**Small unmanned reconnaissance helicopter**

**Who needs it**
- Survey, border and rescue teams who must look over ground they can't drive to. They launch from small clearings, with a two-person crew and an estate car.

**What it does**
- Hovers and cruises while sending live day and thermal pictures, and takes high-resolution stills.
- Flies by autopilot. A pilot can take over by hand, and the machine must then be calm enough to fly without electronic stabilising.

**Targets**
- Payload: 2 kg, cameras included. Take-off mass: 12 kg at most.
- 90 minutes in the air with full payload.
- Rotor no wider than 2 m.
- Main blades off, it fits a space of 1.9 × 0.5 × 0.75 m. Fitting the blades takes minutes.
- Live camera turns at least 150° to either side, and looks from the horizon to straight down.
- Radio link: 10 km in open country.
- Survives a 3 g landing at full mass on one side first.
- Works from −10 to 35 °C, off dusty grass.

**Safety**
- The rotor stands still during start and warm-up.
- If drive power is lost, the machine can still be steered down.
- One failed battery must not take away control.
- If the electrical supply or the controller fails, drive power stops.

**Interfaces**
- Customers' own sensors fasten with M4 screws in two rows, 40 mm apart, at a pitch of 20 mm.

**Volume and cost**
- 20 machines a year.
- Unit cost: 10,000 dollars without cameras.
- Tooling: 5,000 dollars in all, so changes must stay cheap.
- Processes and suppliers are open.

## Design

**What twelve kilos ask of a rotor**

At 12 kg the rotor lifts 118 N. A 1.77 m disc has 2.46 m², so ideal hover power is 118 × √(118 / (2 × 1.225 × 2.46)) = 520 W. At a usual 60% efficiency that is 870 W, or about 1 kW with tail rotor and gears. A 1.2 m rotor would need nearly half as much power again. A 2 m rotor saves 11%, but pushes the tail back 115 mm and nearly fills the transport length.

Ninety minutes at 1 kW is 1.5 kWh. Lithium packs at 164 Wh/kg would weigh 9 kg, so electric drive is out. A two-stroke at roughly 0.6 kg/kWh burns 0.9 kg. I take a bought 26 cc engine of 1.9 kW at 12,000 rpm.

Coaxial rotors need no tail drive, but a second set of blades and pitch controls. At this price I choose one main rotor and a tail rotor.

**From crankshaft to mast**

The crankshaft stands upright, so one spur stage reaches the mast without bevel gears. Twelve teeth drive 96, which gives 1,500 rpm. The engine's 1.5 N m becomes 12 N m, against a rated 9 N m at the rotor.

The main wheel is acetal, hobbed, and 20 mm wide. At 9 N m its teeth carry 9 / 0.048 = 188 N, about 25 MPa at the root. Half the width would double that. Its life when warm is still to be worked out. Acetal grows over a hot engine: 48 mm × 0.00011 × 40 K = 0.21 mm. Both acetal wheels are therefore cut 0.2 mm smaller in radius.

A centrifugal clutch lets the engine idle with the rotor at rest. A one-way roller clutch rated at 17 N m lets the rotor overrun a dead engine. The tail's take-off wheel is bolted to the mast, beyond that clutch, so the tail still steers during an unpowered descent.

**Blades that don't flutter**

Moulded composite blades would use up the tooling money, so the blades are routed from spruce. Wood alone has its centre near 45% of the chord. A brass nose bar, 640 mm long, brings the whole to about 25%: 139 g of wood at +10.2 mm and 159 g of brass at −14.8 mm from the pitch axis. The 65 mm chord works at a mean lift coefficient of only 0.26 in hover, which leaves room for gusts.

Each blade weighs about 0.33 kg, centred 0.48 m out, and pulls 0.33 × 0.48 × 157² = 3.9 kN. Two aluminium root plates take this to the bolt: 3,900 / (2 × 14 × 2.28) = 61 MPa beside the bush. The M5 bolt sees 137 MPa where its thread crosses the fork. Removing that one bolt takes off the blade.

**Keeping it calm by hand**

Gyros alone could stabilise the head with fewer parts, but hand flight must not depend on them. A paddle flybar under the blades does it mechanically, and mixing levers add its motion to the swashplate's.

At 12° of pitch each blade twists back with about 0.39 N m, or 14 N at its 27 mm arm. The mixer's 14:33 arms reduce this to 6 N a rod. Even if one servo held both rods, 12 N × 19 mm = 0.23 N m, against 0.7 N m rated. Three such servos move the swashplate. A fourth works the throttle, and a fifth the tail.

**A tail one metre away**

The tail shaft lies 1,112 mm behind the mast, which leaves 72 mm between the two rotor circles. Holding 11.5 N m takes 10 N of tail thrust. A belt is simpler, but slack can let it jump, so a tube in the boom carries the drive between mitre gears.

The tube turns at 6,975 rpm. With one middle bearing it would whirl at about 4,700 rpm. Two bring the longest span to 355 mm and the whirl to about 9,500.

At 25° of pitch the tail blades ask about 10 N each at their links. Through the 27:42 crank that is 13 N on the pushrod, or 0.25 N m at the servo.

**Frame, skids and load**

Two 1.9 mm aluminium plates stand 64 mm apart, the width over the engine's lugs. Milled blocks between them hold the bearings, located by spring pins.

Landing at 3 g on one skid brings 353 N. The centre of mass lies about 4 mm behind the mast, so the rear bow takes the larger share, 353 × 130 / 226 = 203 N, 159.5 mm outside its saddle. A 12.7 mm tube with 1.7 mm wall sees 226 MPa. With 1.2 mm it would see 284 MPa and pass its 240 MPa yield.

The fuel tanks flank the mast, so burning fuel hardly shifts the balance. Customers' sensors hang on a rack between the bows, with two rows of M4 holes for trimming.

The cameras hang on gel mounts under the nose, with catch posts in case a mount tears. Both live lenses see 24° × 18°, so a level picture reaches 9° up. Under the nose's tip, 108 mm ahead of the lens, that is 17 mm, and half the 15 mm glass adds 7.5 mm. The turret's fork is long enough to leave 26 mm there; one 18 mm shorter would leave 8 mm and hide the top of the picture. The two live cameras ask about 0.013 N m of the tilt motor, rated 0.12. The 0.3 N m pan motor turns about a vertical axis and lifts nothing.

**Wires and fuel**

Two 7.4 V packs feed the flight board, each through its own fuse and diode. A relay shorts the magneto unless the controller holds it open. The swashplate servos' leads cross above the gears, and the tail servo's runs outside the right frame. The live cameras' lead passes through the hollow pan shaft, and the radio whips hang clear of metal. Both tanks feed a small header tank.

**Making twenty a year**

- Shells, fairings, paddles, covers and tail blades are sintered in nylon, with screw seats and ribs built in. Laid-up skins would need moulds.
- Frames, trays and rack are laser-cut, and folded where needed.
- Blocks and levers are milled, with inside corners left round. Hub and blade grips are 7075, most others 6061.
- Mast, spindle and tail shaft are hardened and ground steel.
- One rotational mould makes both tanks.
- Engine, clutches, bearings, servos, radios and cameras are bought.

**Putting it together**

The drive is stacked first and closed between the frames. Landing gear, swashplate, head, tanks, avionics and cameras follow, then boom and tail, shells, and last the blades. With the mast drawn, both acetal wheels slide out through the left frame. The torque tube draws out of the boom once the screws that reach into it are out, the gear at one end is unpinned and the bearing there is freed with heat.

**Check against the brief**

- Payload and mass: met together only with part-filled tanks. I budget 9.1 kg dry with cameras, but the parts add up to an estimated 9.6 kg, 0.6 of it cameras. With 2 kg of payload, 1 kg of fuel remains at 12 kg. Full tanks hold 1.4 kg and leave 1.6 kg of payload.
- 90 minutes: to be tested. It needs about 0.9 kg of that fuel. Warm-up and all parts still to be added or thickened must fit in the 0.1 kg left, or weight be saved elsewhere. The packs give 10 Ah × 0.8 / 4.3 A = 1.9 h.
- Rotor: met, 1.77 m.
- Transport: met, 1.71 × 0.40 × 0.64 m with the flybar turned lengthwise and fully tipped.
- Blade fitting: one bolt each; the time is to be tested.
- Camera: travel met, 170° each way and 0 to 90° down. The level view clears the nose by only 1.5 mm, so tilt on the gel mounts must be worked out. It is missed in part: the front bow and the loaded rack cross it aft. Is that acceptable, since the machine can turn on the spot? The long fork costs clearance over the grass: the camera ball hangs 74 mm above the ground, where the shorter one would leave 92 mm.
- Link range, hand flight and the temperature range: to be tested. Dust is kept from the mitre gears by greased covers; the main gears run open. A cover for them isn't in the model yet, and their wear in dust is to be tested.
- 3 g landing: to be tested. The rear bow stays only 6% below yield, with no skid friction counted, so its strength isn't shown. A slide toward the raised skid adds bending, which must be worked out and the wall thickened to suit; skids and clamps await a drop test.
- Still rotor at start, powerless descent, one failed pack and engine cut-off: provided for, to be tested. But a frozen controller could still hold the relay open; a watchdog must be added to drop it.
- M4 screw pattern: met, two rows of eight holes, 40 mm apart at a pitch of 20 mm.
- Unit cost and tooling: not costed; quotes must come before release. Sintered skins, wooden blades and a single tank mould serve them.

Weak spots: a safe hold on the blades is missed. Their thrust bearings carry 4.0 kN against a static rating of about 5 kN, so overspeed must be prevented. A failed one could throw a blade, so before the blades first turn the grips must take larger bearings than the model shows, and stronger washers to hold them on the spindle, all sized for the highest speed the rotor can reach with or without power. That speed is still to be worked out, and the grips are to be drawn anew round the bearings, thicker and heavier. The blade spindle can flap only about 3.7° before its spacers touch the yoke; the flap needed in flight must be found and the yoke opened to suit. The M3 bolt through mast and sleeve sees about 230 MPa of shear at 11.5 N m; it needs a fatigue sum, and a thicker bolt if that fails. There is no rotor brake, so the crew waits for the rotor to run down. The buyer has yet to say whether that will do.

design.py (build123d, millimetres) builds the pieces and their assembly, and ends with product, the parts list, where each made piece names the folder of its shop programs. Part 1 of 5:

FILE: design.py
"""X forward, y left, z up; the mast stands on the origin."""

import functools
import math
from collections import defaultdict

from build123d import *


# Main axes
ROTOR_D = 1770
SPINDLE_Z = 547
FLYBAR_Z = 517
SWASH_Z = 428
BOOM_Z = 361
TAIL_X = -1112
TAIL_HUB_Y = -67

TEETER = 10
SWASH_TILT = 10
TAIL_TURN = 18
TAIL_FOLD, TAIL_FOLD_ENDS = (-10, 34), (-100, 110.5)

# Threads: pitch, clearance hole, head diameter
PITCH = {2: 0.4, 2.5: 0.45, 3: 0.5, 4: 0.7, 5: 0.8, 6: 1, 8: 1.25}
CLEAR = {2: 2.4, 2.5: 2.9, 3: 3.4, 4: 4.5, 5: 5.5}
HEAD = {2: 3.8, 2.5: 4.5, 3: 5.5, 4: 7, 5: 8.5}
NUT = {3: (5.5, 2.4, 4), 4: (7, 3.2, 5), 5: (8, 4.7, 6.2)}  # across flats, hexagon height, whole height
PILOT = 2.3  # for 2.9 tapping screws in nylon
LEAD_IN = 0.3
RUN = 0.04  # running clearance, off the shaft
TIGHT = 0.04  # interference of the roller clutch's cup in its hub
SEAT = 0.03  # play of a ring that is set with retaining compound
BOND, SINTERED_BOND = 0.1, 0.4  # glue gaps on the diameter, in cut and in sintered pieces

# Ball bearings: bore, outside, width, outside of the inner ring
BEARINGS = {"6900": (10, 22, 6, 13.8), "30/8": (8, 22, 11, 11.5), "688": (8, 16, 5, 10.6), "686": (6, 13, 5, 8.2),
            "6704": (20, 27, 4, 22.2), "MR148": (8, 14, 4, 10), "MR105": (5, 10, 4, 6.6)}
THRUSTS = {"F8-16M": (8, 16, 5), "F5-10M": (5, 10, 4)}

# Gearing
MODULE = 1
PINION_TEETH, MAIN_TEETH, SHIFT = 12, 96, 0.3
TAKEOFF_TEETH, TAIL_PINION_TEETH = 93, 20
BACKLASH = 0.08
WARM_ROOM = 0.2  # in modules: both acetal wheels are cut so much smaller, for they grow over the hot engine
MAIN_SHIFT, TAKEOFF_SHIFT = -SHIFT - WARM_ROOM, -WARM_ROOM
ENGINE_X = MODULE * (PINION_TEETH + MAIN_TEETH) / 2
TAKEOFF_X = -MODULE * (TAKEOFF_TEETH + TAIL_PINION_TEETH) / 2
MITRE_TEETH, MITRE_BACK, MITRE_FRONT, MITRE_PIN = 20, 20, 8, 16  # faces and pin, from the cone's apex
GEAR_BLOCK_Z, GEAR_BLOCK_H = 262, 14
GEAR_FLOOR = GEAR_BLOCK_Z + GEAR_BLOCK_H
PINION_SEAT, PINION_NIP = 12, 0.3  # the overhung pinion runs in a double-row bearing; its journal is short, so that the clutch drum clamps the ring
MAIN_GEAR_Z, MAIN_GEAR_H, GEAR_BOLT_R, GEAR_BOLT_SINK = GEAR_FLOOR + 1.5, 20, 18.5, 4.4  # 25 MPa at the teeth's roots at the rated 9 N m
GEAR_RECESS = (86, 3)  # under the main gear, for its hub's flange and the speed sensor
TAKEOFF_Z, TAKEOFF_H, TAKEOFF_BOLT, TAKEOFF_HUB, TAKEOFF_L = GEAR_FLOOR + 22, 6, 13, 24, 17.5
FREEWHEEL, FREEWHEEL_Z = (14, 20, 26), 1.7  # HFL1426, with a roller bearing at each end: bore, outside, length
MAGNET, MAGNET_R, SENSOR_R = (5, 2), 23.5, 27.5
MAST_D, MAST_BORE, MAST_Z, MAST_TOP = 10, 5.6, 264, 503
TOP_BLOCK_Z, TOP_BLOCK_H, TOP_BLOCK_ARMS, GUIDE_X = 382, 10, (0, 40), 44
TAKEOFF_BLOCK_H, TAKEOFF_BLOCK_ARMS = 8, (-10, 10)
TAKEOFF_BLOCK_Z = BOOM_Z - MITRE_BACK - TAKEOFF_BLOCK_H

# Frame
HALF = 32  # half the room between the side frames
PLATE = 1.9
OUT = HALF + PLATE
FRAME_OUTLINE = [(-143, 146.5), (158, 146.5), (206, 178), (206, 218), (345, 226), (345, 255), (104, 255), (88, 340), (48, 392), (-7, 392),
                 (-7, 350), (-66, 350), (-73, 392), (-87, 392), (-98, 350), (-191, 350), (-191, 278), (-143, 226)]
# With the mast drawn, both wheels slide out to the left through the first three windows.
FRAME_WINDOWS = [(-51, 275.5, 51, 306), (-22, 290, 22, 309), (-14, 290, 14, 318), (11, 211, 97, 245), (106, 164, 150, 216), (-124, 202, -70, 256), (-58, 180, -2, 256), (-156, 272, -86, 314),
                 (248, 232, 310, 248), (8, 342, 46, 374), (59, 284, 83, 303)]
BAR_W, BAR_H, BAR_GROOVE, BAR_SCREWS, BAR_SCREW_Z, BAR_BOLT, SADDLE_CHEEK = 20, 13, 3, 6, 9.5, 20, 8
DECK_Z, DECK_BARS = 256, (132, 332)
ENGINE_Z, ENGINE_LUGS = 186, [(6, -26), (30, -26), (-22, 12), (30, 12)]  # the cylinder's axis, and the lugs about it
GEAR_BLOCK_ARMS = (-72, 0, 58)
SIDE_POST, STRUT_POST = 15, 18  # stand-offs for tanks and struts
TRAY_SCREWS = [(-54, 169), (-6, 169)]
NOSE_POST, NOSE_POST_END = (197, 187), 121
PYLON_POST, PYLON_POST_L = (-80, 385), 8
PYLON_BRACE, BRACE_T = ((70, 273), (52, 378)), 6  # a cross between the frames, from the gear block up to the top block
SWITCH_AT, RELAY_AT = (-110, 187), (-68, 187)  # main switch in the left frame; stop switch and ignition relay in the right one

# Servos of the standard 40 x 20 size
SERVO_L, SERVO_W, SERVO_AXIS, SERVO_UP, SERVO_DOWN, SERVO_EAR = 40.4, 20, 10.1, 10, 26.7, 2.5
SERVO_HOLES = [(SERVO_AXIS - SERVO_L / 2 + x, y) for x in (-24.75, 24.75) for y in (-5, 5)]
HORN_R, HORN_IN, HORN_OUT = 19, 13.6, 16.6
SWASH_THROW, TAIL_THROW, THROTTLE_THROW = 36, 21, 35  # degrees each way
SWASH_SERVO_Z = 322
PUSHROD_Z = 338
SERVO_SEATS = {"side": (-36, SWASH_SERVO_Z, 0), "front": (45, SWASH_SERVO_Z, 180), "tail": (-175, PUSHROD_Z - HORN_R, 90), "throttle": (195, 236, 180)}  # x, z, way of the short end

# Ball links
BALL_D, BALL_OFF, BALL_TOP, EYE_D, EYE_T, SHANK_L, SHANK_THREAD = 5.5, 3.5, 2.5, 8.4, 2.2, 12, 7
ROD_D, ROD_GRIP = 2.5, 6
PIVOT_D, PIVOT_THREAD, PIVOT_HEAD, SHOULDER, END_PLAY = 4, 4, (7, 2.5), 5, 0.1  # shoulder screws with an M3 thread
LINER, LEVER_T, LEVER_EYE = (PIVOT_D, 5.5, 4), SHOULDER - 2 * END_PLAY, 8.5  # each pivot runs in a PTFE-lined bush: bore, outside, length
LINK_END = 8  # a radius link, from its hinge to its end

# Swashplate and washout
SWASH_R, SWASH_RING_D = 34.5, 31
SWASH_MID, SWASH_STROKE = 2, 12
SWASH_INNER_R = SWASH_RING_D / 2 + BALL_OFF
WASHOUT_LINK, WASHOUT_SIDE, WASHOUT_PIVOT, WASHOUT_PIN = 28, 9, 7, (-6, 5.5)
GUIDE_SCREWS, GUIDE_BUSH = 5, 4.5

# Rotor head
HUB_Z, HUB_X, HUB_Y, HUB_FLANGE, HUB_BOLT_Z, YOKE_SCREW, YOKE_DOWEL = 480, 11.4, 8, 12, 494, 8.5, 6.5
SEESAW_D, SEESAW_FLAT, SEESAW_L, TEETER_STOP = 14, 6.5, 52, 15
HUB_SLOT = SEESAW_D / 2 / math.cos(math.radians(TEETER_STOP)) + HUB_FLANGE * math.tan(math.radians(TEETER_STOP))
YOKE_L, YOKE_W, YOKE_H, BUTTON_H = 44, 26, 23, 8.5
YOKE_BORE, GLAND, GLAND_LEAD, DAMPER = 10.5, (15.2, 8.3), 0.8, 4
MIXER_PIVOT, MIXER_OUT, MIXER_IN, MIXER_SHOULDER, MIXER_T = 17, 14, -33, 12, 4
MIXER_BOSS = MIXER_SHOULDER - 2 * END_PLAY - MIXER_T
FLYBAR_D, FLYBAR_ARM_R, FLYBAR_ARM_Y = 4, 31, 27
FLYBAR_FLAT, FLYBAR_SCREW = (0.4, 6), FLYBAR_ARM_Y + 3.5  # depth and length of the flat under each arm's set screw
PADDLE_R, PADDLE_SPAN, PADDLE_CHORD, PADDLE_T, PADDLE_GRIP, FLYBAR_THREAD = 258, 126, 56, 8, 24, 29
PADDLE_NUT, PADDLE_NUT_Y = (7.8, 7.4), 15  # a cross nut in each paddle takes its 300 N
SPINDLE_D, SPINDLE_END = 8, 61
GRIP_X, GRIP_W, FORK_X, FORK_GAP, BLADE_BOLT = 24, 26, 66, 14, 91
GRIP_SEAT, THRUST_X, ARM_SCREWS = 28, 56, (54, 61)
PITCH_BALL = (17.5, 27)
CHORD, BLADE_T, BLADE_NOSE = 65, 9, 19  # the nose lies so far ahead of the bolt
REFLEX, REFLEX_FROM = 1.2, 0.8  # the trailing edge rises so far, from this share of the chord, and keeps the pitching moment off the links
BUSH_D, LAG = 10, [-14, 14]  # the bush in a blade's root, and the main blade's swing until its heel meets the fork
ROOT_PLATE, ROOT_PLATE_END, ROOT_RIVETS = 2.28, 64, (28, 52)  # a plate on each face of the root takes the blade's pull to the bush
WEIGHT_X, WEIGHT_L, WEIGHT_W, WEIGHT_R = 130, 640, 5.5, 2  # under the paint the nose is a brass bar, which keeps the centre of gravity ahead of the quarter chord
TONGUE_T, TONGUE_W, TONGUE_Z, TONGUE_SHORT, GROOVE_D = 1.6, 4, 3.7, 10, 16  # the bar's tongue is bonded into a sawn groove, and stops short of its ends

# Tail
BOOM_D, BOOM_WALL = 25.4, 0.9
BOOM_FRONT, BOOM_REAR = TAKEOFF_X - MITRE_BACK, TAIL_X + MITRE_BACK
BOOM_SEAT, HOLDER_FLANGE, BOOM_RING = (23.812, 10), 1.5, (18, 3)  # its ends are reamed 15/16 inch; O-rings hold the middle bearings
FAIRING_WEBS, WEB_SEAT, SADDLE_X = (-280, -680, -810, -1040), 15.5, -205  # each takes a screw into the boom from the left
TUBE_D, TUBE_WALL, TUBE_BEARINGS = 7.938, 0.9, (-400, -760)
BOOM_CLAMPS, CLAMP_R, CLAMP_W, CLAMP_SCREWS, CLAMP_BOLT = (-90, -150), 15.5, 12, (-20, -30), 21.5
CASE_X, CASE_L, CASE_HALF, CASE_PLATE, CASE_SCREWS, CASE_SPACER, CASE_FOOT = -1065, 14, 20, 6, 9.5, -17, 17.5
TAIL_SHAFT_D, TAIL_GRIP_X, TAIL_GRIP_W, TAIL_GRIP_H, TAIL_STUB, TAIL_BOLT = 6, 8, 13, 16, 19.5, 39
TAIL_ROOT, TAIL_EYE, TAIL_BUSH_D = 8, 22, 7.5  # a blade's eye carries its 520 N at 4.6 MPa
TAIL_BALL = (16, 13)
TAIL_ROTOR_D, TAIL_CHORD, TAIL_PITCH = 310, 28, 5
SLIDER_Y, SLIDER_YOKE, SLIDER_BOSS, STUD_BALL = -35, 12, 12.5, 5
CRANK_IN, CRANK_OUT, CRANK_GAP, CRANK_SPINE, BRACKET_SCREW = 42, 27, 29.4, (10.5, 17), (10, 8)  # its fork drives the slider from above and below
STRUT_D, STRUT_REAR, STRUT_FRONT, STRUT_LUG, STRUT_PAD, STRUT_SOCKET, BRACE_X = 6.35, (-744, 329), (-135, 172), 7, 4, 12, -416
PUSHROD_GUIDES, GUIDE_HOLE = (-340, -510, -680, -815, -950), 4.6  # ribs in the fairing, so that the rod bears a stalled servo
TAIL_SKID, TAIL_SKID_D = ((-1022, 226), (-1084, 116)), 3

# Landing gear
GEAR_D, GEAR_WALL, BOW_WALL, SKID_Y, SKID_Z, BOWS = 12.7, 1.2, 1.7, 191.5, 8.5, (126, -100)
BOW_TOP, BOW_ANGLE, BOW_BEND, BOW_END = 146, 57, 40, 9
SKID_REAR, SKID_STRAIGHT, SKID_BEND, SKID_ANGLE, SKID_TIP = -156, 340, 80, 28, 24

# Tanks
TANK_X, TANK_Y, TANK_W, TANK_Z, TANK_WALL = (-64, 48), 90, 60, (154, 328), 3  # y is the middle of the left one
TANK_STEP, STAY_Z = 4, GEAR_BLOCK_Z + GEAR_BLOCK_H / 2  # its ends step in under the stay
FILLER_X, NECK_D, NECK_PITCH, NECK_THREAD, NECK_TOP, CAP_D, CAP_TOP = 4, 36, 1.5, 13, 349, 44, 358
SUMP_X, SUMP, TAP_HOLE, TAP_OUTLET = -32, (32, 5), 13, (18, -10)  # the sump stands in a hole of the tray, and the fuel tap in its floor
SHEET, BEND_R = 1.21, 1.5
TRAY_X, TRAY_Y, TRAY_LIP, TRAY_BACK = (-67, 51), 123, 11, 23
HEADER_TANK, HEADER_SCREWS = (44, -92), [(-16, 41), (-2, 41)]

# Avionics and payload
BOX_X, BOX_L, BOX_W, MOUNT_H, PILLAR, HANGER = 183, 130, 100, 15, 40, 30
BOX_FEET = [(x, y) for x in (-55, 55) for y in (-40, 40)]
BOARD_L, BOARD_W, BOARD_T, BOARD_AT, BOARD_POST = 100, 70, 1.6, (0, -8), 8
BOARD_HOLES = [(x, y) for x in (-41, 41) for y in (-30, 30)]
SOCKETS = {"front servo": (-44, 18), "left servo": (-44, 6), "right servo": (-44, -6), "tail servo": (-44, -18), "throttle servo": (44, -6), "battery 1": (45, 19), "battery 2": (45, 6),
           "inertial unit": (-29, 30), "satellite receiver": (-2, 30), "main switch": (12, 30), "receiver": (29, 30), "speed sensor": (-30, -30), "ignition relay": (-19, -30),
           "modem": (-8, -30), "video transmitter": (20, -30), "still camera": (31, -30), "cameras": (28, -21), "tilt motor": (36, -21), "pan motor": (44, -21)}
BATTERY_X, BATTERY, BATTERY_STOP, DECK_BEND = 294, (25, 96, 47), (44, 22), 2  # two packs stand on edge between two tabs of the deck: width and height
AERIAL_X, AERIAL_Y = 240, 80  # the whips of modem and video transmitter hang under the deck, clear of metal
RACK_HALF, RACK_Z, RACK_LIP, RACK_HOLES, RACK_LOAD_X = HALF, 110, 11, (20, 8), 33  # the rest of the payload hangs between the bows; its holes' pitch and number let it be trimmed
HANGERS = [(x, y) for x in (261, 352) for y in (-44, 44)]
CATCHES, CATCH_POST = [(335, -44), (335, 44)], 50  # they hold the payload if a mount tears
TURRET_X, TURRET_Z, BALL_R, BALL_SIDE = 268, 118, 44, 33  # so low that the nose stays out of the level picture, which reaches 9 degrees up
STILL_X, STILL_SCREWS = 354, 25
PAN_MOTOR, TILT_MOTOR, MOTOR_SCREWS = (42, 20), (35, 14), [(9, 9), (-9, 9), (-9, -9), (9, -9)]
FACE_X, FACE_SCREWS = 16, 28
PAN_RANGE, PAN_STOP_R = 170, 27  # a lug on the fork meets a screw in the plate
TILT_RANGE, TILT_PEG = 90, (23.5, 60, 4)  # a peg on the ball runs between two ears of the fork: radius, degrees below the line of sight, diameter
LEAD_HOLE, PANEL_HOLE = 10, 6.3

SKIN, FAIRING_WALL = 2, 1.2
SEAM_X, LAP, LAP_GAP = 4, 7, 0.6
MAST_OPENING = 49
BELLY_OPENING = (125, 330, 124)  # centres of its round ends, rear and front, and width
FAIRING_JOINT = -795
# One row a station: x, then (y, z) of the corners that shape the half section, from the top down.
#    x    crown      ridge      valley     cheek      shoulder    flank       groove      belt        chine       belly
HULL = [
    (-250, (9, 390), (22, 384), (30, 368), (32, 357), (33, 346), (33, 334), (32, 322), (30, 311), (24, 290), (10, 284)),
    (-232, (10, 397), (26, 390), (35, 370), (41, 359), (45, 346), (45, 328), (44, 312), (43, 300), (35, 278), (14, 272)),
    (-203, (12, 411), (33, 404), (41, 366), (56, 355), (71, 340), (72, 314), (72, 294), (71, 280), (60, 250), (24, 244)),
    (-160, (15, 418), (39, 413), (44, 358), (76, 348), (102, 333), (103, 298), (103, 272), (103, 252), (95, 212), (36, 206)),
    (-105, (18, 426), (44, 423), (47, 351), (90, 345), (120, 335), (121, 292), (121, 256), (120, 232), (114, 178), (46, 172)),
    (-50, (22, 432), (52, 430), (51, 346), (98, 344), (128, 341), (129, 290), (129, 250), (128, 230), (124, 158), (54, 154)),
    (-5, (26, 428), (58, 427), (56, 345), (102, 345), (130, 343), (131, 290), (130, 251), (130, 235), (127, 154), (56, 151)),
    (30, (24, 424), (55, 423), (55, 353), (94, 349), (129, 343), (132, 290), (130, 251), (130, 235), (127, 153), (56, 151)),
    (60, (12, 421), (35, 419), (52, 372), (74, 360), (125, 343), (132, 290), (130, 250), (131, 234), (127, 152), (56, 150)),
    (84, (6, 396), (20, 395), (53, 377), (66, 368), (121, 345), (132, 290), (127, 246), (132, 232), (127, 152), (56, 150)),
    (115, (4, 386), (12, 386), (57, 370), (68, 367), (118, 347), (132, 289), (122, 241), (133, 230), (127, 150), (56, 149)),
    (168, (5, 379), (14, 382), (62, 359), (74, 362), (118, 348), (131, 286), (118, 234), (134, 226), (127, 148), (56, 147)),
    (232, (9, 356), (26, 365), (67, 342), (79, 349), (116, 333), (127, 274), (113, 227), (131, 220), (124, 146), (54, 144)),
    (296, (16, 322), (42, 333), (72, 314), (83, 322), (110, 307), (120, 258), (107, 221), (125, 215), (117, 143), (50, 141)),
    (346, (22, 297), (58, 300), (79, 282), (89, 287), (106, 274), (112, 243), (99, 218), (116, 212), (106, 143), (46, 141)),
    (386, (22, 274), (58, 269), (80, 250), (87, 249), (95, 240), (95, 226), (86, 214), (103, 209), (92, 143), (40, 142)),
    (414, (18, 255), (46, 252), (64, 239), (68, 233), (70, 227), (70, 220), (66, 211), (83, 207), (72, 146), (30, 144)),
    (429, (9, 234), (24, 232), (34, 225), (37, 221), (39, 217), (40, 213), (41, 209), (58, 205), (49, 151), (21, 149)),
    (439, (5, 207), (11, 207), (16, 206), (19, 205), (22, 204), (24, 202), (26, 200), (29, 196), (25, 163), (10, 161)),
    (441, (2, 197), (4, 197), (6, 196), (7, 195), (8, 193), (9, 191), (9, 189), (9, 186), (8, 173), (3, 172)),
]
HULL_CREASES = {1: 7, 2: 5, 3: 6, 6: 5, 7: 5, 8: 16}  # corner: how far its blend reaches
HULL_HEM = [(-260, 304), (-135, 257), (-56, 224), (-12, 203), (22, 184), (86, 173), (168, 160), (186, 150), (192, 120)]
#    x     crown      shoulder   side       waist      keel side  keel
FAIRING = [
    (-1056, (5, 379), (14, 374), (18, 360), (12, 346), (12, 329), (4, 327)),
    (-930, (6, 381), (16, 376), (19, 360), (13, 345), (12, 329), (4, 327)),
    (-790, (6, 383), (17, 378), (21, 360), (17, 344), (13, 330), (4, 327)),
    (-660, (7, 384), (18, 379), (23, 359), (21, 341), (15, 326), (5, 322)),
    (-520, (7, 385), (19, 380), (26, 358), (25, 335), (18, 315), (6, 310)),
    (-380, (8, 386), (20, 381), (28, 357), (28, 329), (21, 304), (7, 298)),
    (-244, (8, 387), (20, 381), (30, 356), (30, 324), (23, 295), (8, 288)),
]
UPPER_FIN = [(376, -1030, -928, 13), (428, -1056, -999, 8), (431, -1055, -1003, 4)]  # z, trailing edge, leading edge, thickness
LOWER_FIN = [(332, -1026, -922, 12), (208, -1065, -1010, 8), (205, -1063, -1013, 5)]
STUB_WING = (357, -786, -706, 32, 6)  # z, trailing edge, leading edge, half span, thickness
TOP_SLOTS = ((104, 36), (216, 41), 21)
FLANK_HOLES = {"nose": (70, 275, 33), "rear": (-22, 289, 20)}

X, Y, Z = Vector(1, 0, 0), Vector(0, 1, 0), Vector(0, 0, 1)
ON = (Align.CENTER, Align.CENTER, Align.MIN)
CUT = Mode.SUBTRACT


# ---------------------------------------------------------------- features


def plane(origin, z=Z, x=None):
    z = Vector(z).normalized()
    x = Vector(x) if x is not None else Y if abs(z.X) > 0.9 else X
    return Plane(Vector(origin), x_dir=x - z * x.dot(z), z_dir=z)


def peg(start, way, d, length, mode=Mode.ADD):
    with Locations(plane(start, way)):
        Cylinder(d / 2, length, align=ON, mode=mode)


def hole(start, way, d, depth):
    peg(start, way, d, depth, CUT)


def tapped(start, way, d, depth):
    """A blind thread, with its tap drill three pitches deeper."""
    hole(start, way, d, depth)
    hole(start, way, d - PITCH[d], depth + 3 * PITCH[d])


def block(x0, x1, y0, y1, z0, z1, mode=Mode.ADD):
    with Locations(((x0 + x1) / 2, (y0 + y1) / 2, (z0 + z1) / 2)):
        Box(abs(x1 - x0), abs(y1 - y0), abs(z1 - z0), mode=mode)


def window(x0, y0, x1, y1, r=0, mode=Mode.ADD):
    with Locations(((x0 + x1) / 2, (y0 + y1) / 2)):
        if r:
            RectangleRounded(abs(x1 - x0), abs(y1 - y0), r, mode=mode)
        else:
            Rectangle(abs(x1 - x0), abs(y1 - y0), mode=mode)


def discs(centres, d, mode=Mode.ADD):
    with Locations(*centres):
        Circle(d / 2, mode=mode)


def outline(points, mode=Mode.ADD):
    turning = sum(a[0] * b[1] - a[1] * b[0] for a, b in zip(points, [*points[1:], points[0]]))
    Polygon(*(points if turning > 0 else points[::-1]), align=None, mode=mode)


def hollow_corners(sketch):
    """The corners of a sketch that an end mill leaves round."""
    face, found = sketch.faces()[0], []
    for corner in face.vertices():
        a, b = [e.tangent_at(0) if (e @ 0 - Vector(corner)).length < 1e-4 else -e.tangent_at(1) for e in face.edges()
                if not e.is_closed and min((e @ 0 - Vector(corner)).length, (e @ 1 - Vector(corner)).length) < 1e-4] or (X, -X)
        if (a + b).length > 0.1 and not face.is_inside(Vector(corner) + (a + b).normalized() * 0.05):
            found.append(corner)
    return found


def steps(start, *rounds, lead=LEAD_IN):
    """A turned outline as (diameter, z): cylinders (diameter, end) one after the other, both ends chamfered."""
    points = []
    for d, end in rounds:
        points += [(d, start), (d, end)]
        start = end
    (d0, z0), (d1, z1) = points[0], points[-1]
    return [(d0 - 2 * lead, z0), (d0, z0 + abs(lead)), *points[1:-1], (d1, z1 - abs(lead)), (d1 - 2 * lead, z1)] if lead else points


def bores(start, *rounds):
    return steps(start, *rounds, lead=-LEAD_IN)


def turned(outside, inside=None, axis=Axis.Z):
    """The body of revolution between two outlines."""
    inside = inside or [(0, outside[0][1]), (0, outside[-1][1])]
    with BuildPart() as body:
        with BuildSketch(Plane.XZ if axis == Axis.Z else Plane.YX):
            outline([(d / 2, z) for d, z in outside + inside[::-1]])
        revolve(axis=axis)
    return body.part


def ring(bore, outside, z0, z1):
    return turned([(outside, z0), (outside, z1)], [(bore, z0), (bore, z1)])


def involute(angle):
    return math.tan(angle) - angle


def flank(teeth, shift, radius, backlash=BACKLASH):
    """Half the angle that an involute tooth takes up at a radius."""
    pressure, pitch = math.radians(20), MODULE * teeth / 2
    thick = MODULE * (math.pi / 2 + 2 * shift * math.tan(pressure)) - backlash
    return thick / (2 * pitch) + involute(pressure) - involute(math.acos(min(1, pitch * math.cos(pressure) / radius)))


def tip_d(teeth, shift=0):
    return MODULE * (teeth + 2 + 2 * shift)


def tooth_gaps(teeth, shift, z, height):
    """Hobbed gaps, the first on +x."""
    tip, base = tip_d(teeth, shift) / 2 + 0.1, MODULE * teeth / 2 * math.cos(math.radians(20))
    root = tip - 0.1 - 2.25 * MODULE
    low = max(base, root + 0.4 * MODULE)
    side = [(r, math.pi / teeth - flank(teeth, shift, r)) for r in (low, (low + tip) / 2, tip)]
    left, right = ([Vector(r * math.cos(a), s * r * math.sin(a)) for r, a in [(root, 0.8 * side[0][1]), *side]] for s in (1, -1))
    pitch = [Edge.make_three_point_arc(*right[:0:-1]), *Wire.make_polygon([right[1], right[0], left[0], left[1]], close=False).edges(),
             Edge.make_three_point_arc(*left[1:]), Edge.make_line(left[3], right[3].rotate(Axis.Z, 360 / teeth))]
    toothed = Wire([edge.rotate(Axis.Z, 360 * k / teeth) for k in range(teeth) for edge in pitch])
    extrude(Pos(0, 0, z) * Face(Wire.make_circle(tip + 1), [toothed]), height, dir=Z, mode=CUT)


def foil(t):
    """Half thickness of a four-digit aerofoil of thickness 1, at t of its chord."""
    return 5 * (0.2969 * math.sqrt(t) - 0.126 * t - 0.3516 * t ** 2 + 0.2843 * t ** 3 - 0.1036 * t ** 4)


FOIL_STATIONS = (0, 0.012, 0.05, 0.12, 0.22, 0.35, 0.5, 0.65, 0.8, 0.92, 1)


def aerofoil(on, nose, tail, thick, edge=1.0):
    """A symmetric section on a plane, from nose to tail along its x, with a blunt trailing edge."""
    top = [(nose + (tail - nose) * t, (thick - 0.3 * edge) * foil(t) + edge * t / 2) for t in FOIL_STATIONS]
    points = [on.from_local_coords(p) for p in top[:0:-1] + [(u, -v) for u, v in top]]
    return Wire([Edge.make_spline(points, parameters=list(range(len(points)))), Edge.make_line(points[-1], points[0])])


def flange(foot, out, high, span, thick, radius):
    """A wall that is bent up from a sheet on z = 0; the bend begins at foot."""
    bend = radius + thick
    with BuildSketch(Plane((*foot, bend), x_dir=out, z_dir=out.cross(Z))) as section:
        Circle(bend)
        Circle(radius, mode=CUT)
        window(0, 0, bend, -bend, mode=Mode.INTERSECT)
        window(radius, 0, bend, high - bend)
    extrude(section.sketch, span / 2, both=True)


def pan(x0, x1, y0, y1, heights):
    """A folded tray on z = 0 with these outside sizes; the walls' heights go +x, +y, -x, -y."""
    bend = BEND_R + SHEET
    with BuildPart() as folded:
        block(x0 + bend, x1 - bend, y0 + bend, y1 - bend, 0, SHEET)
        feet = [(x1 - bend, (y0 + y1) / 2), ((x0 + x1) / 2, y1 - bend), (x0 + bend, (y0 + y1) / 2), ((x0 + x1) / 2, y0 + bend)]
        for foot, out, high, span in zip(feet, (X, Y, -X, -Y), heights, (y1 - y0, x1 - x0) * 2):
            flange(foot, out, high, span - 2 * bend, SHEET, BEND_R)
    return folded.part


# ---------------------------------------------------------------- skin


def faired(rows, creases, between):
    """Closed control polygons at stations on a smooth run through the rows."""
    rings = []
    for x, *corners in rows:
        corners, half = [Vector(x, *c) for c in corners], []
        for k, c in enumerate(corners):
            half += [c + (n - c) * min(creases[k] / (n - c).length, 1 / 3) for n in (corners[k - 1], corners[k + 1])] if k in creases else [c]
        rings.append([Vector(p.X, -p.Y, p.Z) for p in half[::-1]] + half)
    rings = [[a * 2 - b for a, b in zip(*rings[:2])], *rings, [b * 2 - a for a, b in zip(*rings[-2:])]]
    stations = []
    for k in range(len(rings) - 3):
        for t in (i / between for i in range(between)):
            weights = ((1 - t) ** 3, 3 * t ** 3 - 6 * t * t + 4, -3 * t ** 3 + 3 * t * t + 3 * t + 1, t ** 3)
            stations.append([sum((p * (w / 6) for p, w in zip(run, weights)), Vector()) for run in zip(*rings[k:k + 4])])
    return stations + [rings[-2]]


def skin(stations, inset=0.0, x0=-2000, x1=2000):
    """The solid through the stations between x0 and x1, or what lies inset inside it."""
    wires = []
    for k, points in enumerate(stations):
        if not x0 <= points[0].X <= x1:
            continue
        moved, fore, aft = [], stations[min(k + 1, len(stations) - 1)], stations[max(k - 1, 0)]
        for i, p in enumerate(points):
            around = (points[(i + 1) % len(points)] - p).normalized() + (p - points[i - 1]).normalized()
            out = Vector(0, -around.Z, around.Y).normalized()
            lean = math.atan2(-(fore[i] - aft[i]).dot(out), (fore[i] - aft[i]).X)
            moved.append(p - X * inset - out * (inset * math.tan(math.pi / 4 - lean / 2)))
        knots = [(a + b * 4 + c) / 6 for a, b, c in zip([moved[-1], *moved], moved, [*moved[1:], moved[0]])]
        keel = (moved[0] + moved[-1]) * (23 / 48) + (moved[1] + moved[-2]) / 48
        turns = [0, *(i + 0.5 for i in range(len(knots))), len(knots)]
        way = (moved[0] - moved[-1]) * (5 / 8) + (moved[1] - moved[-2]) / 8
        middle = len(knots) // 2
        crown = (moved[middle] + moved[middle - 1]) * (23 / 48) + (moved[middle + 1] + moved[middle - 2]) / 48
        across = (moved[middle] - moved[middle - 1]) * (5 / 8) + (moved[middle + 1] - moved[middle - 2]) / 8
        turns = turns[:middle + 1] + [middle]
        wires.append(Wire([Edge.make_spline([keel, *knots[:middle], crown], [way, across], parameters=turns, scale=False),
                           Edge.make_spline([crown, *knots[middle:], keel], [across, way], parameters=turns, scale=False)]))
    return Solid.make_loft(wires)


@functools.cache
def hull_lines():
    return faired(HULL, HULL_CREASES, 2)


@functools.cache
def fairing_lines():
    return faired(FAIRING, {}, 2)


def hull_openings(flank_hole):
    """What both shells leave open: the underside, the mast, the fillers and a hole in the right flank."""
    with BuildSketch(Plane.XZ) as hem:
        outline([*HULL_HEM, (HULL_HEM[0][0], HULL_HEM[-1][1])])
    extrude(hem.sketch, 150, both=True, mode=CUT)
    hole((0, 0, 402), Z, 2 * MAST_OPENING, 40)
    for side in (1, -1):
        hole((FILLER_X, side * TANK_Y, 324), Z, CAP_D + 5, 40)
    x, z, d = flank_hole
    hole((x, -110, z), -Y, d, 30)


def make_nose_shell():
    with BuildPart() as shell:
        add(skin(hull_lines(), x0=-35))
        add(skin(hull_lines(), SKIN, x0=-60), mode=CUT)
        block(-100, SEAM_X, -150, 150, 100, 450, CUT)
        hull_openings(FLANK_HOLES["nose"])
        with BuildSketch(Plane.XY.offset(335)):
            for side in (1, -1):
                (x0, y0), (x1, y1), width = TOP_SLOTS
                SlotCenterPoint(((x0 + x1) / 2, side * (y0 + y1) / 2), (x1, side * y1), width)
            with Locations((MAST_OPENING, 0)):
                SlotOverall(26, 10)  # notch for the swashplate's guide pin
        extrude(amount=100, mode=CUT)
        with BuildSketch(Plane.XY.offset(120)):  # open belly for the cameras
            back, front, width = BELLY_OPENING
            SlotCenterPoint(((back + front) / 2, 0), (front, 0), width)
        extrude(amount=45, mode=CUT)
        for side in (1, -1):
            seat = Vector(NOSE_POST[0], side * NOSE_POST_END, NOSE_POST[1])
            peg(seat, Y * side, 11, 10)
            hole(seat, Y * side, CLEAR[3], 15)
    return shell.part


def make_rear_shell():
    with BuildPart() as lap:  # the band that laps over the nose shell
        add(skin(hull_lines(), 0.2 - SKIN - LAP_GAP, -90, 75))
        block(SEAM_X - 4, SEAM_X + LAP, -150, 150, 100, 450, Mode.INTERSECT)
    with BuildPart() as rebate:
        add(skin(hull_lines(), -LAP_GAP, -60, 100))
        block(SEAM_X - 0.4, SEAM_X + LAP + 1, -150, 150, 100, 450, Mode.INTERSECT)
    with BuildPart() as shell:
        add(skin(hull_lines(), x1=50))
        block(SEAM_X - 2, 100, -150, 150, 100, 450, CUT)
        add(lap.part)
        add(skin(hull_lines(), SKIN, x1=75), mode=CUT)
        add(rebate.part, mode=CUT)
        hull_openings(FLANK_HOLES["rear"])
        for side in (1, -1):
            seat = Vector(PYLON_POST[0], side * (OUT + PYLON_POST_L), PYLON_POST[1])
            peg(seat, Y * side, 10, 7)
            hole(seat, Y * side, CLEAR[3], 15)
    return shell.part


def fairing(x0, x1, outside):
    """A length of the tail fairing, with what stands out of it, the webs that sit on the boom and the ribs that guide the pushrod."""
    with BuildPart() as room:
        add(skin(fairing_lines(), FAIRING_WALL))
        for x in (x for x in FAIRING_WEBS if x0 < x < x1):
            block(x - 4.5, x + 4.5, -40, 40, BOOM_Z - 17, 400, CUT)
            peg((x, 0, BOOM_Z), Y, CLEAR[3], WEB_SEAT)
            peg((x, WEB_SEAT, BOOM_Z), Y, 6, 20)
        front, rear = PUSHROD_ENDS
        for x in (x for x in PUSHROD_GUIDES if x0 < x < x1):
            block(x - 2.5, x + 1.5, -40, 40, 280, BOOM_Z - 16, CUT)
            with Locations(plane(front + (rear - front) * ((x - front.X) / (rear.X - front.X)) - Z * 0.5, X)):
                add(turned([(2 * GUIDE_HOLE, -3), (GUIDE_HOLE, 0), (GUIDE_HOLE, 3)]))  # a funnel, for the rod comes in blind from behind
        peg((x0 - 5, 0, BOOM_Z), X, BOOM_D + SINTERED_BOND, x1 - x0 + 10)
    with BuildPart() as tube:
        add(skin(fairing_lines()))
        add(outside)
        add(room.part, mode=CUT)
        block(x0, x1, -60, 60, 150, 450, Mode.INTERSECT)
    return tube.part


def make_front_fairing():
    z, tail, nose, span, thick = STUB_WING
    stub = Solid.make_loft([aerofoil(plane((0, y, z), Y), nose, tail, thick, 1.2) for y in (-span, span)])
    with BuildPart() as part:
        add(fairing(FAIRING_JOINT, FAIRING[-1][0] - 3, [stub]))
        block(FAIRING_JOINT - 1, STRUT_REAR[0] + 44, -20, 20, 300, STRUT_REAR[1] + 7, CUT)  # for the struts' lugs
    return part.part


def make_rear_fairing():
    fins = [Solid.make_loft([aerofoil(Plane.XY.offset(z), nose, tail, thick, 1.6) for z, tail, nose, thick in rows], ruled=True) for rows in (UPPER_FIN, LOWER_FIN)]
    root, tip = (Vector(x, 0, z) for x, z in TAIL_SKID)
    with BuildPart() as part:
        add(fairing(FAIRING[0][0] - 12, FAIRING_JOINT - 0.2, fins))
        hole(root, tip - root, TAIL_SKID_D + SINTERED_BOND, 40)
    return part.part


# ---------------------------------------------------------------- frame


def servo_seat(name):
    x, z, way = SERVO_SEATS[name]
    return Location((x, z), way)


FRAME_SCREWS = {
    "gear block": [(x, GEAR_BLOCK_Z + GEAR_BLOCK_H / 2) for x in GEAR_BLOCK_ARMS],
    "top block": [(x, TOP_BLOCK_Z + TOP_BLOCK_H / 2) for x in TOP_BLOCK_ARMS],
    "take-off block": [(TAKEOFF_X + x, TAKEOFF_BLOCK_Z + TAKEOFF_BLOCK_H / 2 + 1) for x in TAKEOFF_BLOCK_ARMS],
    "boom clamps": [(x, BOOM_Z + z) for x in BOOM_CLAMPS for z in CLAMP_SCREWS],
    "bow bars": [(x + s * BAR_SCREWS, BOW_TOP - BAR_GROOVE + BAR_SCREW_Z) for x in BOWS for s in (1, -1)],
    "deck bars": [(x + s * BAR_SCREWS, DECK_Z - BAR_SCREW_Z) for x in DECK_BARS for s in (1, -1)],
    "pylon brace": PYLON_BRACE,
}
FRAME_PINS = {  # spring pins, in holes that are drilled in a jig, set the bearings in line
    "gear block": [(x, GEAR_BLOCK_Z + 2.5) for x in GEAR_BLOCK_ARMS[::2]],
    "top block": [(x, TOP_BLOCK_Z + TOP_BLOCK_H / 2) for x in (12, 29)],
    "take-off block": [(TAKEOFF_X, TAKEOFF_BLOCK_Z + TAKEOFF_BLOCK_H / 2 + 1)],
    "boom clamps": [(x, BOOM_Z + sum(CLAMP_SCREWS) / 2) for x in BOOM_CLAMPS],
}
PIN_D, PIN_L, CLOSE = 2, 6, {3: 3.1, 4: 4.1}  # close holes locate the engine, and clock the take-off block
SPACERS = [*TRAY_SCREWS, STRUT_FRONT, PYLON_POST]


def make_side_frame():
    with BuildPart() as frame:
        with BuildSketch() as flat:
            outline(FRAME_OUTLINE)
            fillet(flat.vertices(), 4)
            for corners in FRAME_WINDOWS:
                window(*corners, 5, CUT)
            for name in SERVO_SEATS:
                with Locations(servo_seat(name)):
                    window(SERVO_AXIS - SERVO_L - 0.3, -SERVO_W / 2 - 0.3, SERVO_AXIS + 0.3, SERVO_W / 2 + 0.3, 0.5, CUT)
                    discs(SERVO_HOLES, CLEAR[3], CUT)
            for name, group in FRAME_SCREWS.items():
                discs(group, CLOSE[3] if name == "take-off block" else CLEAR[3], CUT)
            discs([*SPACERS, RELAY_AT], CLEAR[3], CUT)
            discs([p for group in FRAME_PINS.values() for p in group], PIN_D, CUT)
            discs([(ENGINE_X + x, ENGINE_Z + z) for x, z in ENGINE_LUGS], CLOSE[4], CUT)
            discs([NOSE_POST], CLEAR[4], CUT)
            discs([SWITCH_AT], PANEL_HOLE, CUT)
        extrude(amount=PLATE)
    return frame.part


POST_D, POST_THREAD = 7.938, 9  # 5/16 inch bar
FRAME_SPACER = steps(0, (POST_D, 2 * HALF))
NOSE_POST_SHAPE = steps(0, (17, 3))[:2] + [(17, 3), (9, 20)] + steps(20, (9, NOSE_POST_END - OUT))[2:]
STRUT_POST_SHAPE = steps(0, (12, STRUT_POST)), steps(0, (3.2, STRUT_POST), lead=0)


def post(shape, foot=3):
    with BuildPart() as part:
        add(turned(shape))
        tapped((0, 0, 0), Z, foot, POST_THREAD)
        tapped((0, 0, shape[-1][1]), -Z, 3, POST_THREAD)
    return part.part


def make_frame_spacer():
    return post(FRAME_SPACER)


def make_nose_post():
    return post(NOSE_POST_SHAPE, 4)


def make_strut_post():
    return turned(*STRUT_POST_SHAPE)


def frame_threads(x, z):
    for side in (1, -1):
        tapped((x, side * HALF, z), -Y * side, 3, 8)


def pin_holes(name, x0, z0):
    """In a block whose origin lies at (x0, z0) on the frame."""
    for x, z in FRAME_PINS[name]:
        for side in (1, -1):
            hole((x - x0, side * HALF, z - z0), -Y * side, PIN_D, PIN_L - 1)


def bearing_seat(x, z, way, name, depth=None, lip=10):
    bore, outside, width, inner = BEARINGS[name]
    depth = depth or width
    hole((x, 0, z), way, outside + SEAT, depth)
    hole((x, 0, z), way, outside - 2.5, depth + lip)
    with Locations(plane((x, 0, z), way)):
        Cone((outside + SEAT) / 2 + LEAD_IN, (outside + SEAT) / 2, LEAD_IN, align=ON, mode=CUT)


def make_bow_saddle():
    with BuildPart() as bar:
        block(-BAR_W / 2, BAR_W / 2, -HALF, HALF, -SADDLE_CHEEK, BAR_H)
        block(-GEAR_D / 2 - 0.05, GEAR_D / 2 + 0.05, -HALF, HALF, -SADDLE_CHEEK, BAR_GROOVE, CUT)
        for side in (1, -1):
            frame_threads(side * BAR_SCREWS, BAR_SCREW_Z)
            hole((-BAR_W / 2, side * BAR_BOLT, BAR_GROOVE - GEAR_D / 2), X, CLEAR[3], BAR_W)
    return bar.part


def make_deck_bar():
    with BuildPart() as bar:
        block(-BAR_W / 2, BAR_W / 2, -HALF, HALF, 0, -BAR_H)
        block(-BAR_W / 2, BAR_W / 2, -14, 14, -5, -BAR_H, CUT)
        for side in (1, -1):
            frame_threads(side * BAR_SCREWS, -BAR_SCREW_Z)
            hole((0, side * BAR_BOLT, 0), -Z, 4, BAR_H)
    return bar.part


def make_gear_block():
    seats = [(TAKEOFF_X, "686", None), (0, "6900", None), (ENGINE_X, "30/8", PINION_SEAT)]
    with BuildPart() as part:
        with BuildSketch() as plan:
            window(GEAR_BLOCK_ARMS[0], -9, TAKEOFF_X + 10, 9)
            window(TAKEOFF_X, -5, ENGINE_X, 5)
            for x in GEAR_BLOCK_ARMS:
                window(x - 4, -HALF, x + 4, HALF)
            for x, name, depth in seats[1:]:
                discs([(x, 0)], BEARINGS[name][1] + 7)
            fillet(hollow_corners(plan), 3)
        extrude(amount=GEAR_BLOCK_H)
        for x, name, depth in seats:
            bearing_seat(x, GEAR_BLOCK_H, -Z, name, depth)
        for x in GEAR_BLOCK_ARMS:
            frame_threads(x, GEAR_BLOCK_H / 2)
        pin_holes("gear block", 0, GEAR_BLOCK_Z)
    return part.part


def make_top_block():
    back, front = TOP_BLOCK_ARMS
    with BuildPart() as part:
        with BuildSketch() as plan:
            window(back - 4, -HALF, GUIDE_X, HALF)
            window(back + 4, 5 - HALF, front - 3, HALF - 5, 0, CUT)
            Circle(14.5)
            fillet(hollow_corners(plan), 3)
        extrude(amount=TOP_BLOCK_H)
        bearing_seat(0, 0, Z, "6900")
        for x in TOP_BLOCK_ARMS:
            frame_threads(x, TOP_BLOCK_H / 2)
        pin_holes("top block", 0, TOP_BLOCK_Z)
        for side in (1, -1):
            hole((GUIDE_X, side * GUIDE_SCREWS, TOP_BLOCK_H / 2), -X, 3, 7)
    return part.part


COVER_HALF, COVER_WALL, COVER_EAR = 14.3, 1.3, 3  # the gear covers, front and rear
COVER_SCREWS = [(TAKEOFF_BLOCK_ARMS[1], side * 18.5) for side in (1, -1)]


def make_take_off_block():
    back, front = TAKEOFF_BLOCK_ARMS
    with BuildPart() as part:
        with BuildSketch():
            window(back - 3.5, -HALF, front + 3.5, HALF)
            for side in (1, -1):
                window(back + 3.5, side * COVER_HALF, front - 3.5, side * (HALF - 5), 3, CUT)
            discs(COVER_SCREWS, 3, CUT)
        extrude(amount=TAKEOFF_BLOCK_H)
        bearing_seat(0, TAKEOFF_BLOCK_H, -Z, "686")
        for x in TAKEOFF_BLOCK_ARMS:
            frame_threads(x, TAKEOFF_BLOCK_H / 2 + 1)
        pin_holes("take-off block", TAKEOFF_X, TAKEOFF_BLOCK_Z)
    return part.part


def make_take_off_cover():
    """It keeps the front mitre gears in grease; the block and the boom shut its two openings. Its origin is their apex."""
    back, front = BOOM_CLAMPS[0] + CLAMP_W / 2 + 0.3 - TAKEOFF_X, TAKEOFF_BLOCK_ARMS[1] + 3.5
    with BuildPart() as cover:
        block(back, front, -COVER_HALF, COVER_HALF, -MITRE_BACK, COVER_HALF)
        fillet(cover.edges().filter_by(Axis.X).group_by(Axis.Z)[-1], 8)
        with BuildSketch(Plane.XY.offset(-MITRE_BACK)):
            SlotCenterPoint((COVER_SCREWS[0][0], 0), COVER_SCREWS[0], 7)
            discs(COVER_SCREWS, CLEAR[3], CUT)
        extrude(amount=COVER_EAR)
        hole((back, 0, 0), X, BOOM_D + SINTERED_BOND, front - COVER_WALL - back)
        hole((0, 0, -MITRE_BACK), Z, 23.5, MITRE_BACK)
    return cover.part


def make_pylon_brace():
    """Its length lies along x."""
    half = math.dist(*PYLON_BRACE) / 2
    arm = [(half + 4, HALF - 10), (half + 4, HALF), (half - 4, HALF), (half - 4, HALF - 6)]
    side = [(6, 0), *arm, (0, 3), *((-x, y) for x, y in arm[::-1])]
    with BuildPart() as brace:
        with BuildSketch() as plan:
            outline(side + [(-x, -y) for x, y in side])
            fillet(hollow_corners(plan), 3)
        extrude(amount=BRACE_T / 2, both=True)
        for end in (half, -half):
            frame_threads(end, 0)
    return brace.part


def make_swash_guide():
    with BuildPart() as guide:
        with BuildSketch() as flat:
            outline([(-10, -5), (10, -5), (10, 7), (6, 14), (6, 63.5), (-6, 63.5), (-6, 14), (-10, 7)])
            fillet(flat.vertices(), 2)
            with Locations((0, 43)):
                SlotOverall(37, GUIDE_BUSH + 0.2, rotation=90, mode=CUT)
            discs([(GUIDE_SCREWS, 0), (-GUIDE_SCREWS, 0)], CLEAR[3], CUT)
        extrude(amount=PLATE)
    return guide.part


def slit_ring(body, width, up, bolt, gap=4):
    """A clamp round the boom, along z; its lugs point along y, up or down."""
    with BuildPart() as clamp:
        with BuildSketch() as plan:
            Circle(CLAMP_R)
            window(-STRUT_LUG, 0, STRUT_LUG, up * (bolt + 4.5))
            for corners in body:
                window(*corners)
            fillet(hollow_corners(plan), 3)
            Circle(BOOM_D / 2, mode=CUT)
            window(-gap / 2, 0, gap / 2, up * 50, 0, CUT)
        extrude(amount=width / 2, both=True)
        hole((0, up * bolt, 0), X, CLEAR[3], STRUT_LUG)
        hole((0, up * bolt, 0), -X, 3 if up > 0 else CLEAR[3], STRUT_LUG)
    return clamp.part


def make_boom_clamp():
    with BuildPart() as clamp:
        add(slit_ring([(-HALF, CLAMP_SCREWS[1] - 4, HALF, CLAMP_SCREWS[0] + 4), (-CLAMP_R, -20, CLAMP_R, 0)], CLAMP_W, 1, CLAMP_BOLT))
        with BuildSketch():
            window(-19, CLAMP_SCREWS[1] - 1, 19, CLAMP_SCREWS[0], 3)
        extrude(amount=CLAMP_W, both=True, mode=CUT)
        for y in CLAMP_SCREWS:
            for side in (1, -1):
                tapped((side * HALF, y, 0), -X * side, 3, 8)
        for side in (1, -1):
            hole((side * HALF, sum(CLAMP_SCREWS) / 2, 0), -X * side, PIN_D, PIN_L - 1)
        hole((0, 0, 0), -Y, 3, -CLAMP_SCREWS[0])  # for the screw that locates the boom
        hole((0, CLAMP_SCREWS[1], 0), -Y, HEAD[3] + 0.5, 4)
    return clamp.part


def make_strut_clamp():
    return slit_ring([], CLAMP_W, -1, BOOM_Z - STRUT_REAR[1], 5.8)


# ---------------------------------------------------------------- main drive

PINION_RELIEF = (4.6, 2)
PINION = steps(-20, (6, PINION_NIP - PINION_SEAT), (8, BEARINGS["30/8"][2] - PINION_SEAT), (10, 1.3), (tip_d(PINION_TEETH, SHIFT), 21.7))
SLEEVE_TOP, HUB_END = TAKEOFF_Z - GEAR_FLOOR + TAKEOFF_L, FREEWHEEL_Z + FREEWHEEL[2]
FREEWHEEL_SLEEVE = steps(0, (13.5, 0.6), (18, 1.6), (FREEWHEEL[0], SLEEVE_TOP)), bores(0, (MAST_D + 0.03, SLEEVE_TOP))
FREEWHEEL_HUB = steps(1, (45, MAIN_GEAR_Z + GEAR_RECESS[1] - GEAR_FLOOR), (28, HUB_END)), bores(1, (18.6, FREEWHEEL_Z), (FREEWHEEL[1] - TIGHT, HUB_END))
MAIN_GEAR = steps(0, (tip_d(MAIN_TEETH, MAIN_SHIFT), MAIN_GEAR_H), lead=0), bores(0, GEAR_RECESS, (28.06, MAIN_GEAR_H))
TAKEOFF_GEAR = steps(0, (tip_d(TAKEOFF_TEETH, TAKEOFF_SHIFT), TAKEOFF_H), (36, 8.5), (TAKEOFF_HUB, TAKEOFF_L), lead=0), bores(0, (29, 6), (FREEWHEEL[0] + 0.06, TAKEOFF_L))

MAGNETS = [X.rotate(Axis.Z, turn) * MAGNET_R + Z * GEAR_RECESS[1] for turn in (45, 225)]
TAKEOFF_TOP = BOOM_Z - MITRE_FRONT - GEAR_FLOOR
TAKEOFF_SHAFT = steps(-5, (6, 0), (8, TAKEOFF_Z - GEAR_FLOOR), (tip_d(TAIL_PINION_TEETH), TAKEOFF_Z - GEAR_FLOOR + TAKEOFF_H),
                      (8, BOOM_Z - MITRE_BACK - 5 - GEAR_FLOOR), (6, TAKEOFF_TOP))
SPACER_L = TOP_BLOCK_Z - GEAR_FLOOR - SLEEVE_TOP
MAST_SPACER = steps(0, (13.5, SPACER_L)), steps(0, (MAST_D + 0.1, SPACER_L), lead=0)
LIGHTENING = (33.5, 17)  # radius and diameter of the holes in both wheels
GEAR_BOLTS = [(GEAR_BOLT_R, 0), (0, GEAR_BOLT_R), (-GEAR_BOLT_R, 0), (0, -GEAR_BOLT_R)]


def make_engine_pinion():
    with BuildPart() as pinion:
        add(turned(PINION))
        add(ring(PINION_RELIEF[0], 7, PINION[2][1] - PINION_RELIEF[1], PINION[2][1]), mode=CUT)
        tooth_gaps(PINION_TEETH, SHIFT, PINION[-3][1], MAIN_GEAR_H + 1)
    return pinion.part


def make_freewheel_sleeve():
    """The roller clutch's hardened raceway; the take-off gear's bolt pins it to the mast."""
    with BuildPart() as sleeve:
        add(turned(*FREEWHEEL_SLEEVE))
        hole((0, -10, TAKEOFF_Z + TAKEOFF_BOLT - GEAR_FLOOR), Y, 3.1, 20)
    return sleeve.part


def make_freewheel_hub():
    with BuildPart() as hub:
        add(turned(*FREEWHEEL_HUB))
        for x, y in GEAR_BOLTS:
            hole((x, y, 0), Z, 3, 6)
    return hub.part


def lighten(height):
    with PolarLocations(LIGHTENING[0], 8, 22.5):
        Cylinder(LIGHTENING[1] / 2, height, align=ON, mode=CUT)


def make_main_gear():
    with BuildPart() as gear:
        add(turned(*MAIN_GEAR))
        lighten(MAIN_GEAR_H)
        for x, y in GEAR_BOLTS:
            hole((x, y, 0), Z, CLEAR[3], MAIN_GEAR_H)
            hole((x, y, MAIN_GEAR_H), -Z, 6, GEAR_BOLT_SINK)
        for centre in MAGNETS:  # the hub's flange laps over them
            hole(centre, Z, MAGNET[0] + 0.1, MAGNET[1] + 0.05)
        tooth_gaps(MAIN_TEETH, MAIN_SHIFT, 0, MAIN_GEAR_H)
    return gear.part


def make_take_off_gear():
    with BuildPart() as gear:
        add(turned(*TAKEOFF_GEAR))
        lighten(TAKEOFF_H)
        hole((0, -TAKEOFF_HUB / 2, TAKEOFF_BOLT), Y, 3.1, TAKEOFF_HUB)
        tooth_gaps(TAKEOFF_TEETH, TAKEOFF_SHIFT, 0, TAKEOFF_H)
    return gear.part


def make_take_off_shaft():
    with BuildPart() as shaft:
        add(turned(TAKEOFF_SHAFT))
        tooth_gaps(TAIL_PINION_TEETH, 0, TAKEOFF_Z - GEAR_FLOOR, TAKEOFF_H)
        hole((0, -4, BOOM_Z - MITRE_PIN - GEAR_FLOOR), Y, 2, 8)
    return shaft.part


def make_mast():
    with BuildPart() as mast:
        add(ring(MAST_BORE, MAST_D, 0, MAST_TOP - MAST_Z))
        hole((0, -6, TAKEOFF_Z + TAKEOFF_BOLT - MAST_Z), Y, 3.1, 12)
        hole((0, -6, HUB_BOLT_Z - MAST_Z), Y, 4.1, 12)
    return mast.part


def make_mast_spacer():
    """It passes the lift from the cross-bolted freewheel sleeve to the top bearing's inner ring."""
    return turned(*MAST_SPACER)


# ---------------------------------------------------------------- swashplate and washout

STAR_BORE, SLIDER_LINER = 20.5, (MAST_D, 12, 10)
SWASH_SLEEVE = steps(-11, (STAR_BORE - SEAT, -8), (22, -7), (20 - SEAT, 2.5)), [(18.4, -11), (16.6, -7), *bores(-7, (16.6, -2.5), (17 + SEAT, 2.5))[2:]]  # flared, so that it clears the mast as it tilts
SWASH_RING = steps(-7, (SWASH_RING_D, 2.5))[:2] + [(SWASH_RING_D, 2.5), (25, 6)], bores(-7, (27 + SEAT, -3), (24, -2), (21.5, 6))
SWASH_FACE = SWASH_R - BALL_OFF


def make_swash_sleeve():
    return turned(*SWASH_SLEEVE)


def make_swash_ring():
    with BuildPart() as part:
        add(turned(*SWASH_RING))
        for way in (X, Y):
            hole(way * -17, way, 2, 34)
    return part.part


def make_swash_star():
    with BuildPart() as star:
        with BuildSketch(Plane.XY.offset(-11)) as plan:
            Circle(13)
            with PolarLocations(0, 3):
                window(0, -3.5, SWASH_FACE - 4, 3.5)
            fillet(hollow_corners(plan), 3)
            Circle(STAR_BORE / 2, mode=CUT)
        extrude(amount=3)
        with PolarLocations(0, 3):
            block(SWASH_FACE - 6.8, SWASH_FACE - 4, -3.5, 3.5, -8, -3.5)
            block(SWASH_FACE - 6.8, SWASH_FACE, -3.5, 3.5, -3.5, 3.5)
        for k in range(3):
            way = X.rotate(Axis.Z, 120 * k)
            hole(way * (SWASH_FACE - 7), way, 2, 8)
    return star.part


def make_washout_slider():
    with BuildPart() as slider:
        with BuildSketch():
            RectangleRounded(22, 2 * WASHOUT_SIDE, 1.5)
            Circle(SLIDER_LINER[1] / 2, mode=CUT)
            discs([WASHOUT_PIN, (-WASHOUT_PIN[0], -WASHOUT_PIN[1])], 2.2, CUT)
        extrude(amount=SLIDER_LINER[2] / 2, both=True)
        for side in (1, -1):
            tapped((side * WASHOUT_PIVOT, side * WASHOUT_SIDE, 0), -Y * side, 3, PIVOT_THREAD + 0.8)
    return slider.part


def lever(ends, threads, width):
    """It turns about its origin."""
    with BuildSketch() as flat:
        SlotCenterPoint(((ends[0] + ends[1]) / 2, 0), (ends[1], 0), width)
        Circle(LINER[1] / 2, mode=CUT)
        discs([(x, 0) for x in threads], 2, CUT)
    return flat.sketch


WASHOUT_LONG, WASHOUT_SHORT = -FLYBAR_ARM_R - WASHOUT_PIVOT, SWASH_INNER_R - WASHOUT_PIVOT
WASHOUT_BOSS = WASHOUT_SIDE + END_PLAY - SHOULDER / 2  # it brings the link in line with its ball


def make_washout_arm():
    with BuildPart() as arm:
        extrude(lever((WASHOUT_LONG, WASHOUT_SHORT), (WASHOUT_LONG,), LEVER_EYE), LEVER_T)
        peg((WASHOUT_SHORT, 0, 0), -Z, LEVER_EYE - 1.5, WASHOUT_BOSS)
        tapped((WASHOUT_SHORT, 0, -WASHOUT_BOSS), Z, 3, PIVOT_THREAD + 1)
    return arm.part


def make_radius_link():
    """Hinged about z; its stud leaves along +x, in the middle plane of its bush."""
    with BuildPart() as link:
        with BuildSketch():
            Circle(LEVER_EYE / 2)
            outline([(1, -4.1), (LINK_END, -2.5), (LINK_END, 2.5), (1, 4.1)])
            Circle(LINER[1] / 2, mode=CUT)
        extrude(amount=LEVER_T / 2, both=True)
        hole((0, 0, 0), X, ROD_D, LINK_END)
    return link.part


# ---------------------------------------------------------------- rotor head

BUTTON = steps(0, (27, BUTTON_H - 3.5), (42, BUTTON_H), lead=0.8)
SPINDLE_THREAD = 13
SPINDLE = steps(-SPINDLE_END, (SPINDLE_D, SPINDLE_END))
SPINDLE_SPACER = steps(0, (13, 1), (9.8, 2), lead=0), steps(0, (SPINDLE_D + 0.1, 2), lead=0)
GRIP_SLEEVE = steps(0, (15.9, GRIP_SEAT - 10)), steps(0, (13.5, GRIP_SEAT - 10), lead=0)
THRUST_BORE = 16.5
GRIP_END = BLADE_BOLT + GRIP_W / 2
GRIP = [(21.4, GRIP_X), (22, GRIP_X + 0.3), (22, GRIP_X + 10), (31, GRIP_X + 20), (31, GRIP_END)], bores(GRIP_X, (16 + SEAT, GRIP_X + GRIP_SEAT), (11.5, GRIP_END))[:-2] + [(11.5, GRIP_END)]
SEESAW = steps(-SEESAW_L / 2, (SEESAW_D, SEESAW_L / 2), lead=1), bores(-SEESAW_L / 2, (7 + SEAT, 2.2 - SEESAW_L / 2), (5, SEESAW_L / 2 - 2.2), (7 + SEAT, SEESAW_L / 2))
HUB_TOP, HUB_BORE, HUB_PIN_BORE = SPINDLE_Z - YOKE_H / 2, MAST_D + 0.02, 2 + SEAT


def make_hub():
    """Its origin is the flybar's pivot."""
    low, top = HUB_Z - FLYBAR_Z, HUB_TOP - FLYBAR_Z
    with BuildPart() as hub:
        with BuildSketch(Plane.YZ) as side_view:
            outline([(-HUB_Y, low), (HUB_Y, low), (HUB_Y, HUB_SLOT - 6), (HUB_FLANGE, HUB_SLOT), (HUB_FLANGE, top),
                     (-HUB_FLANGE, top), (-HUB_FLANGE, HUB_SLOT), (-HUB_Y, HUB_SLOT - 6)])
            fillet(hollow_corners(side_view.sketch_local), 4)
            Circle(LINER[1] / 2, mode=CUT)
        extrude(amount=HUB_X, both=True)
        with BuildSketch(Plane.XZ):
            RectangleRounded(2 * (SEESAW_FLAT + END_PLAY), 2 * HUB_SLOT, 3)
        extrude(amount=HUB_FLANGE, both=True, mode=CUT)
        hole((0, 0, low), Z, HUB_BORE, -low - 5)
        hole((0, -HUB_Y, HUB_BOLT_Z - FLYBAR_Z), Y, 4.1, 2 * HUB_Y)
        for side in (1, -1):
            hole((0, side * YOKE_SCREW, top), -Z, 4, top - HUB_SLOT)
            hole((side * YOKE_DOWEL, 0, top), -Z, 3, 4.5)
            hole((side * WASHOUT_PIN[0], side * WASHOUT_PIN[1], low), Z, HUB_PIN_BORE, 8)
    return hub.part
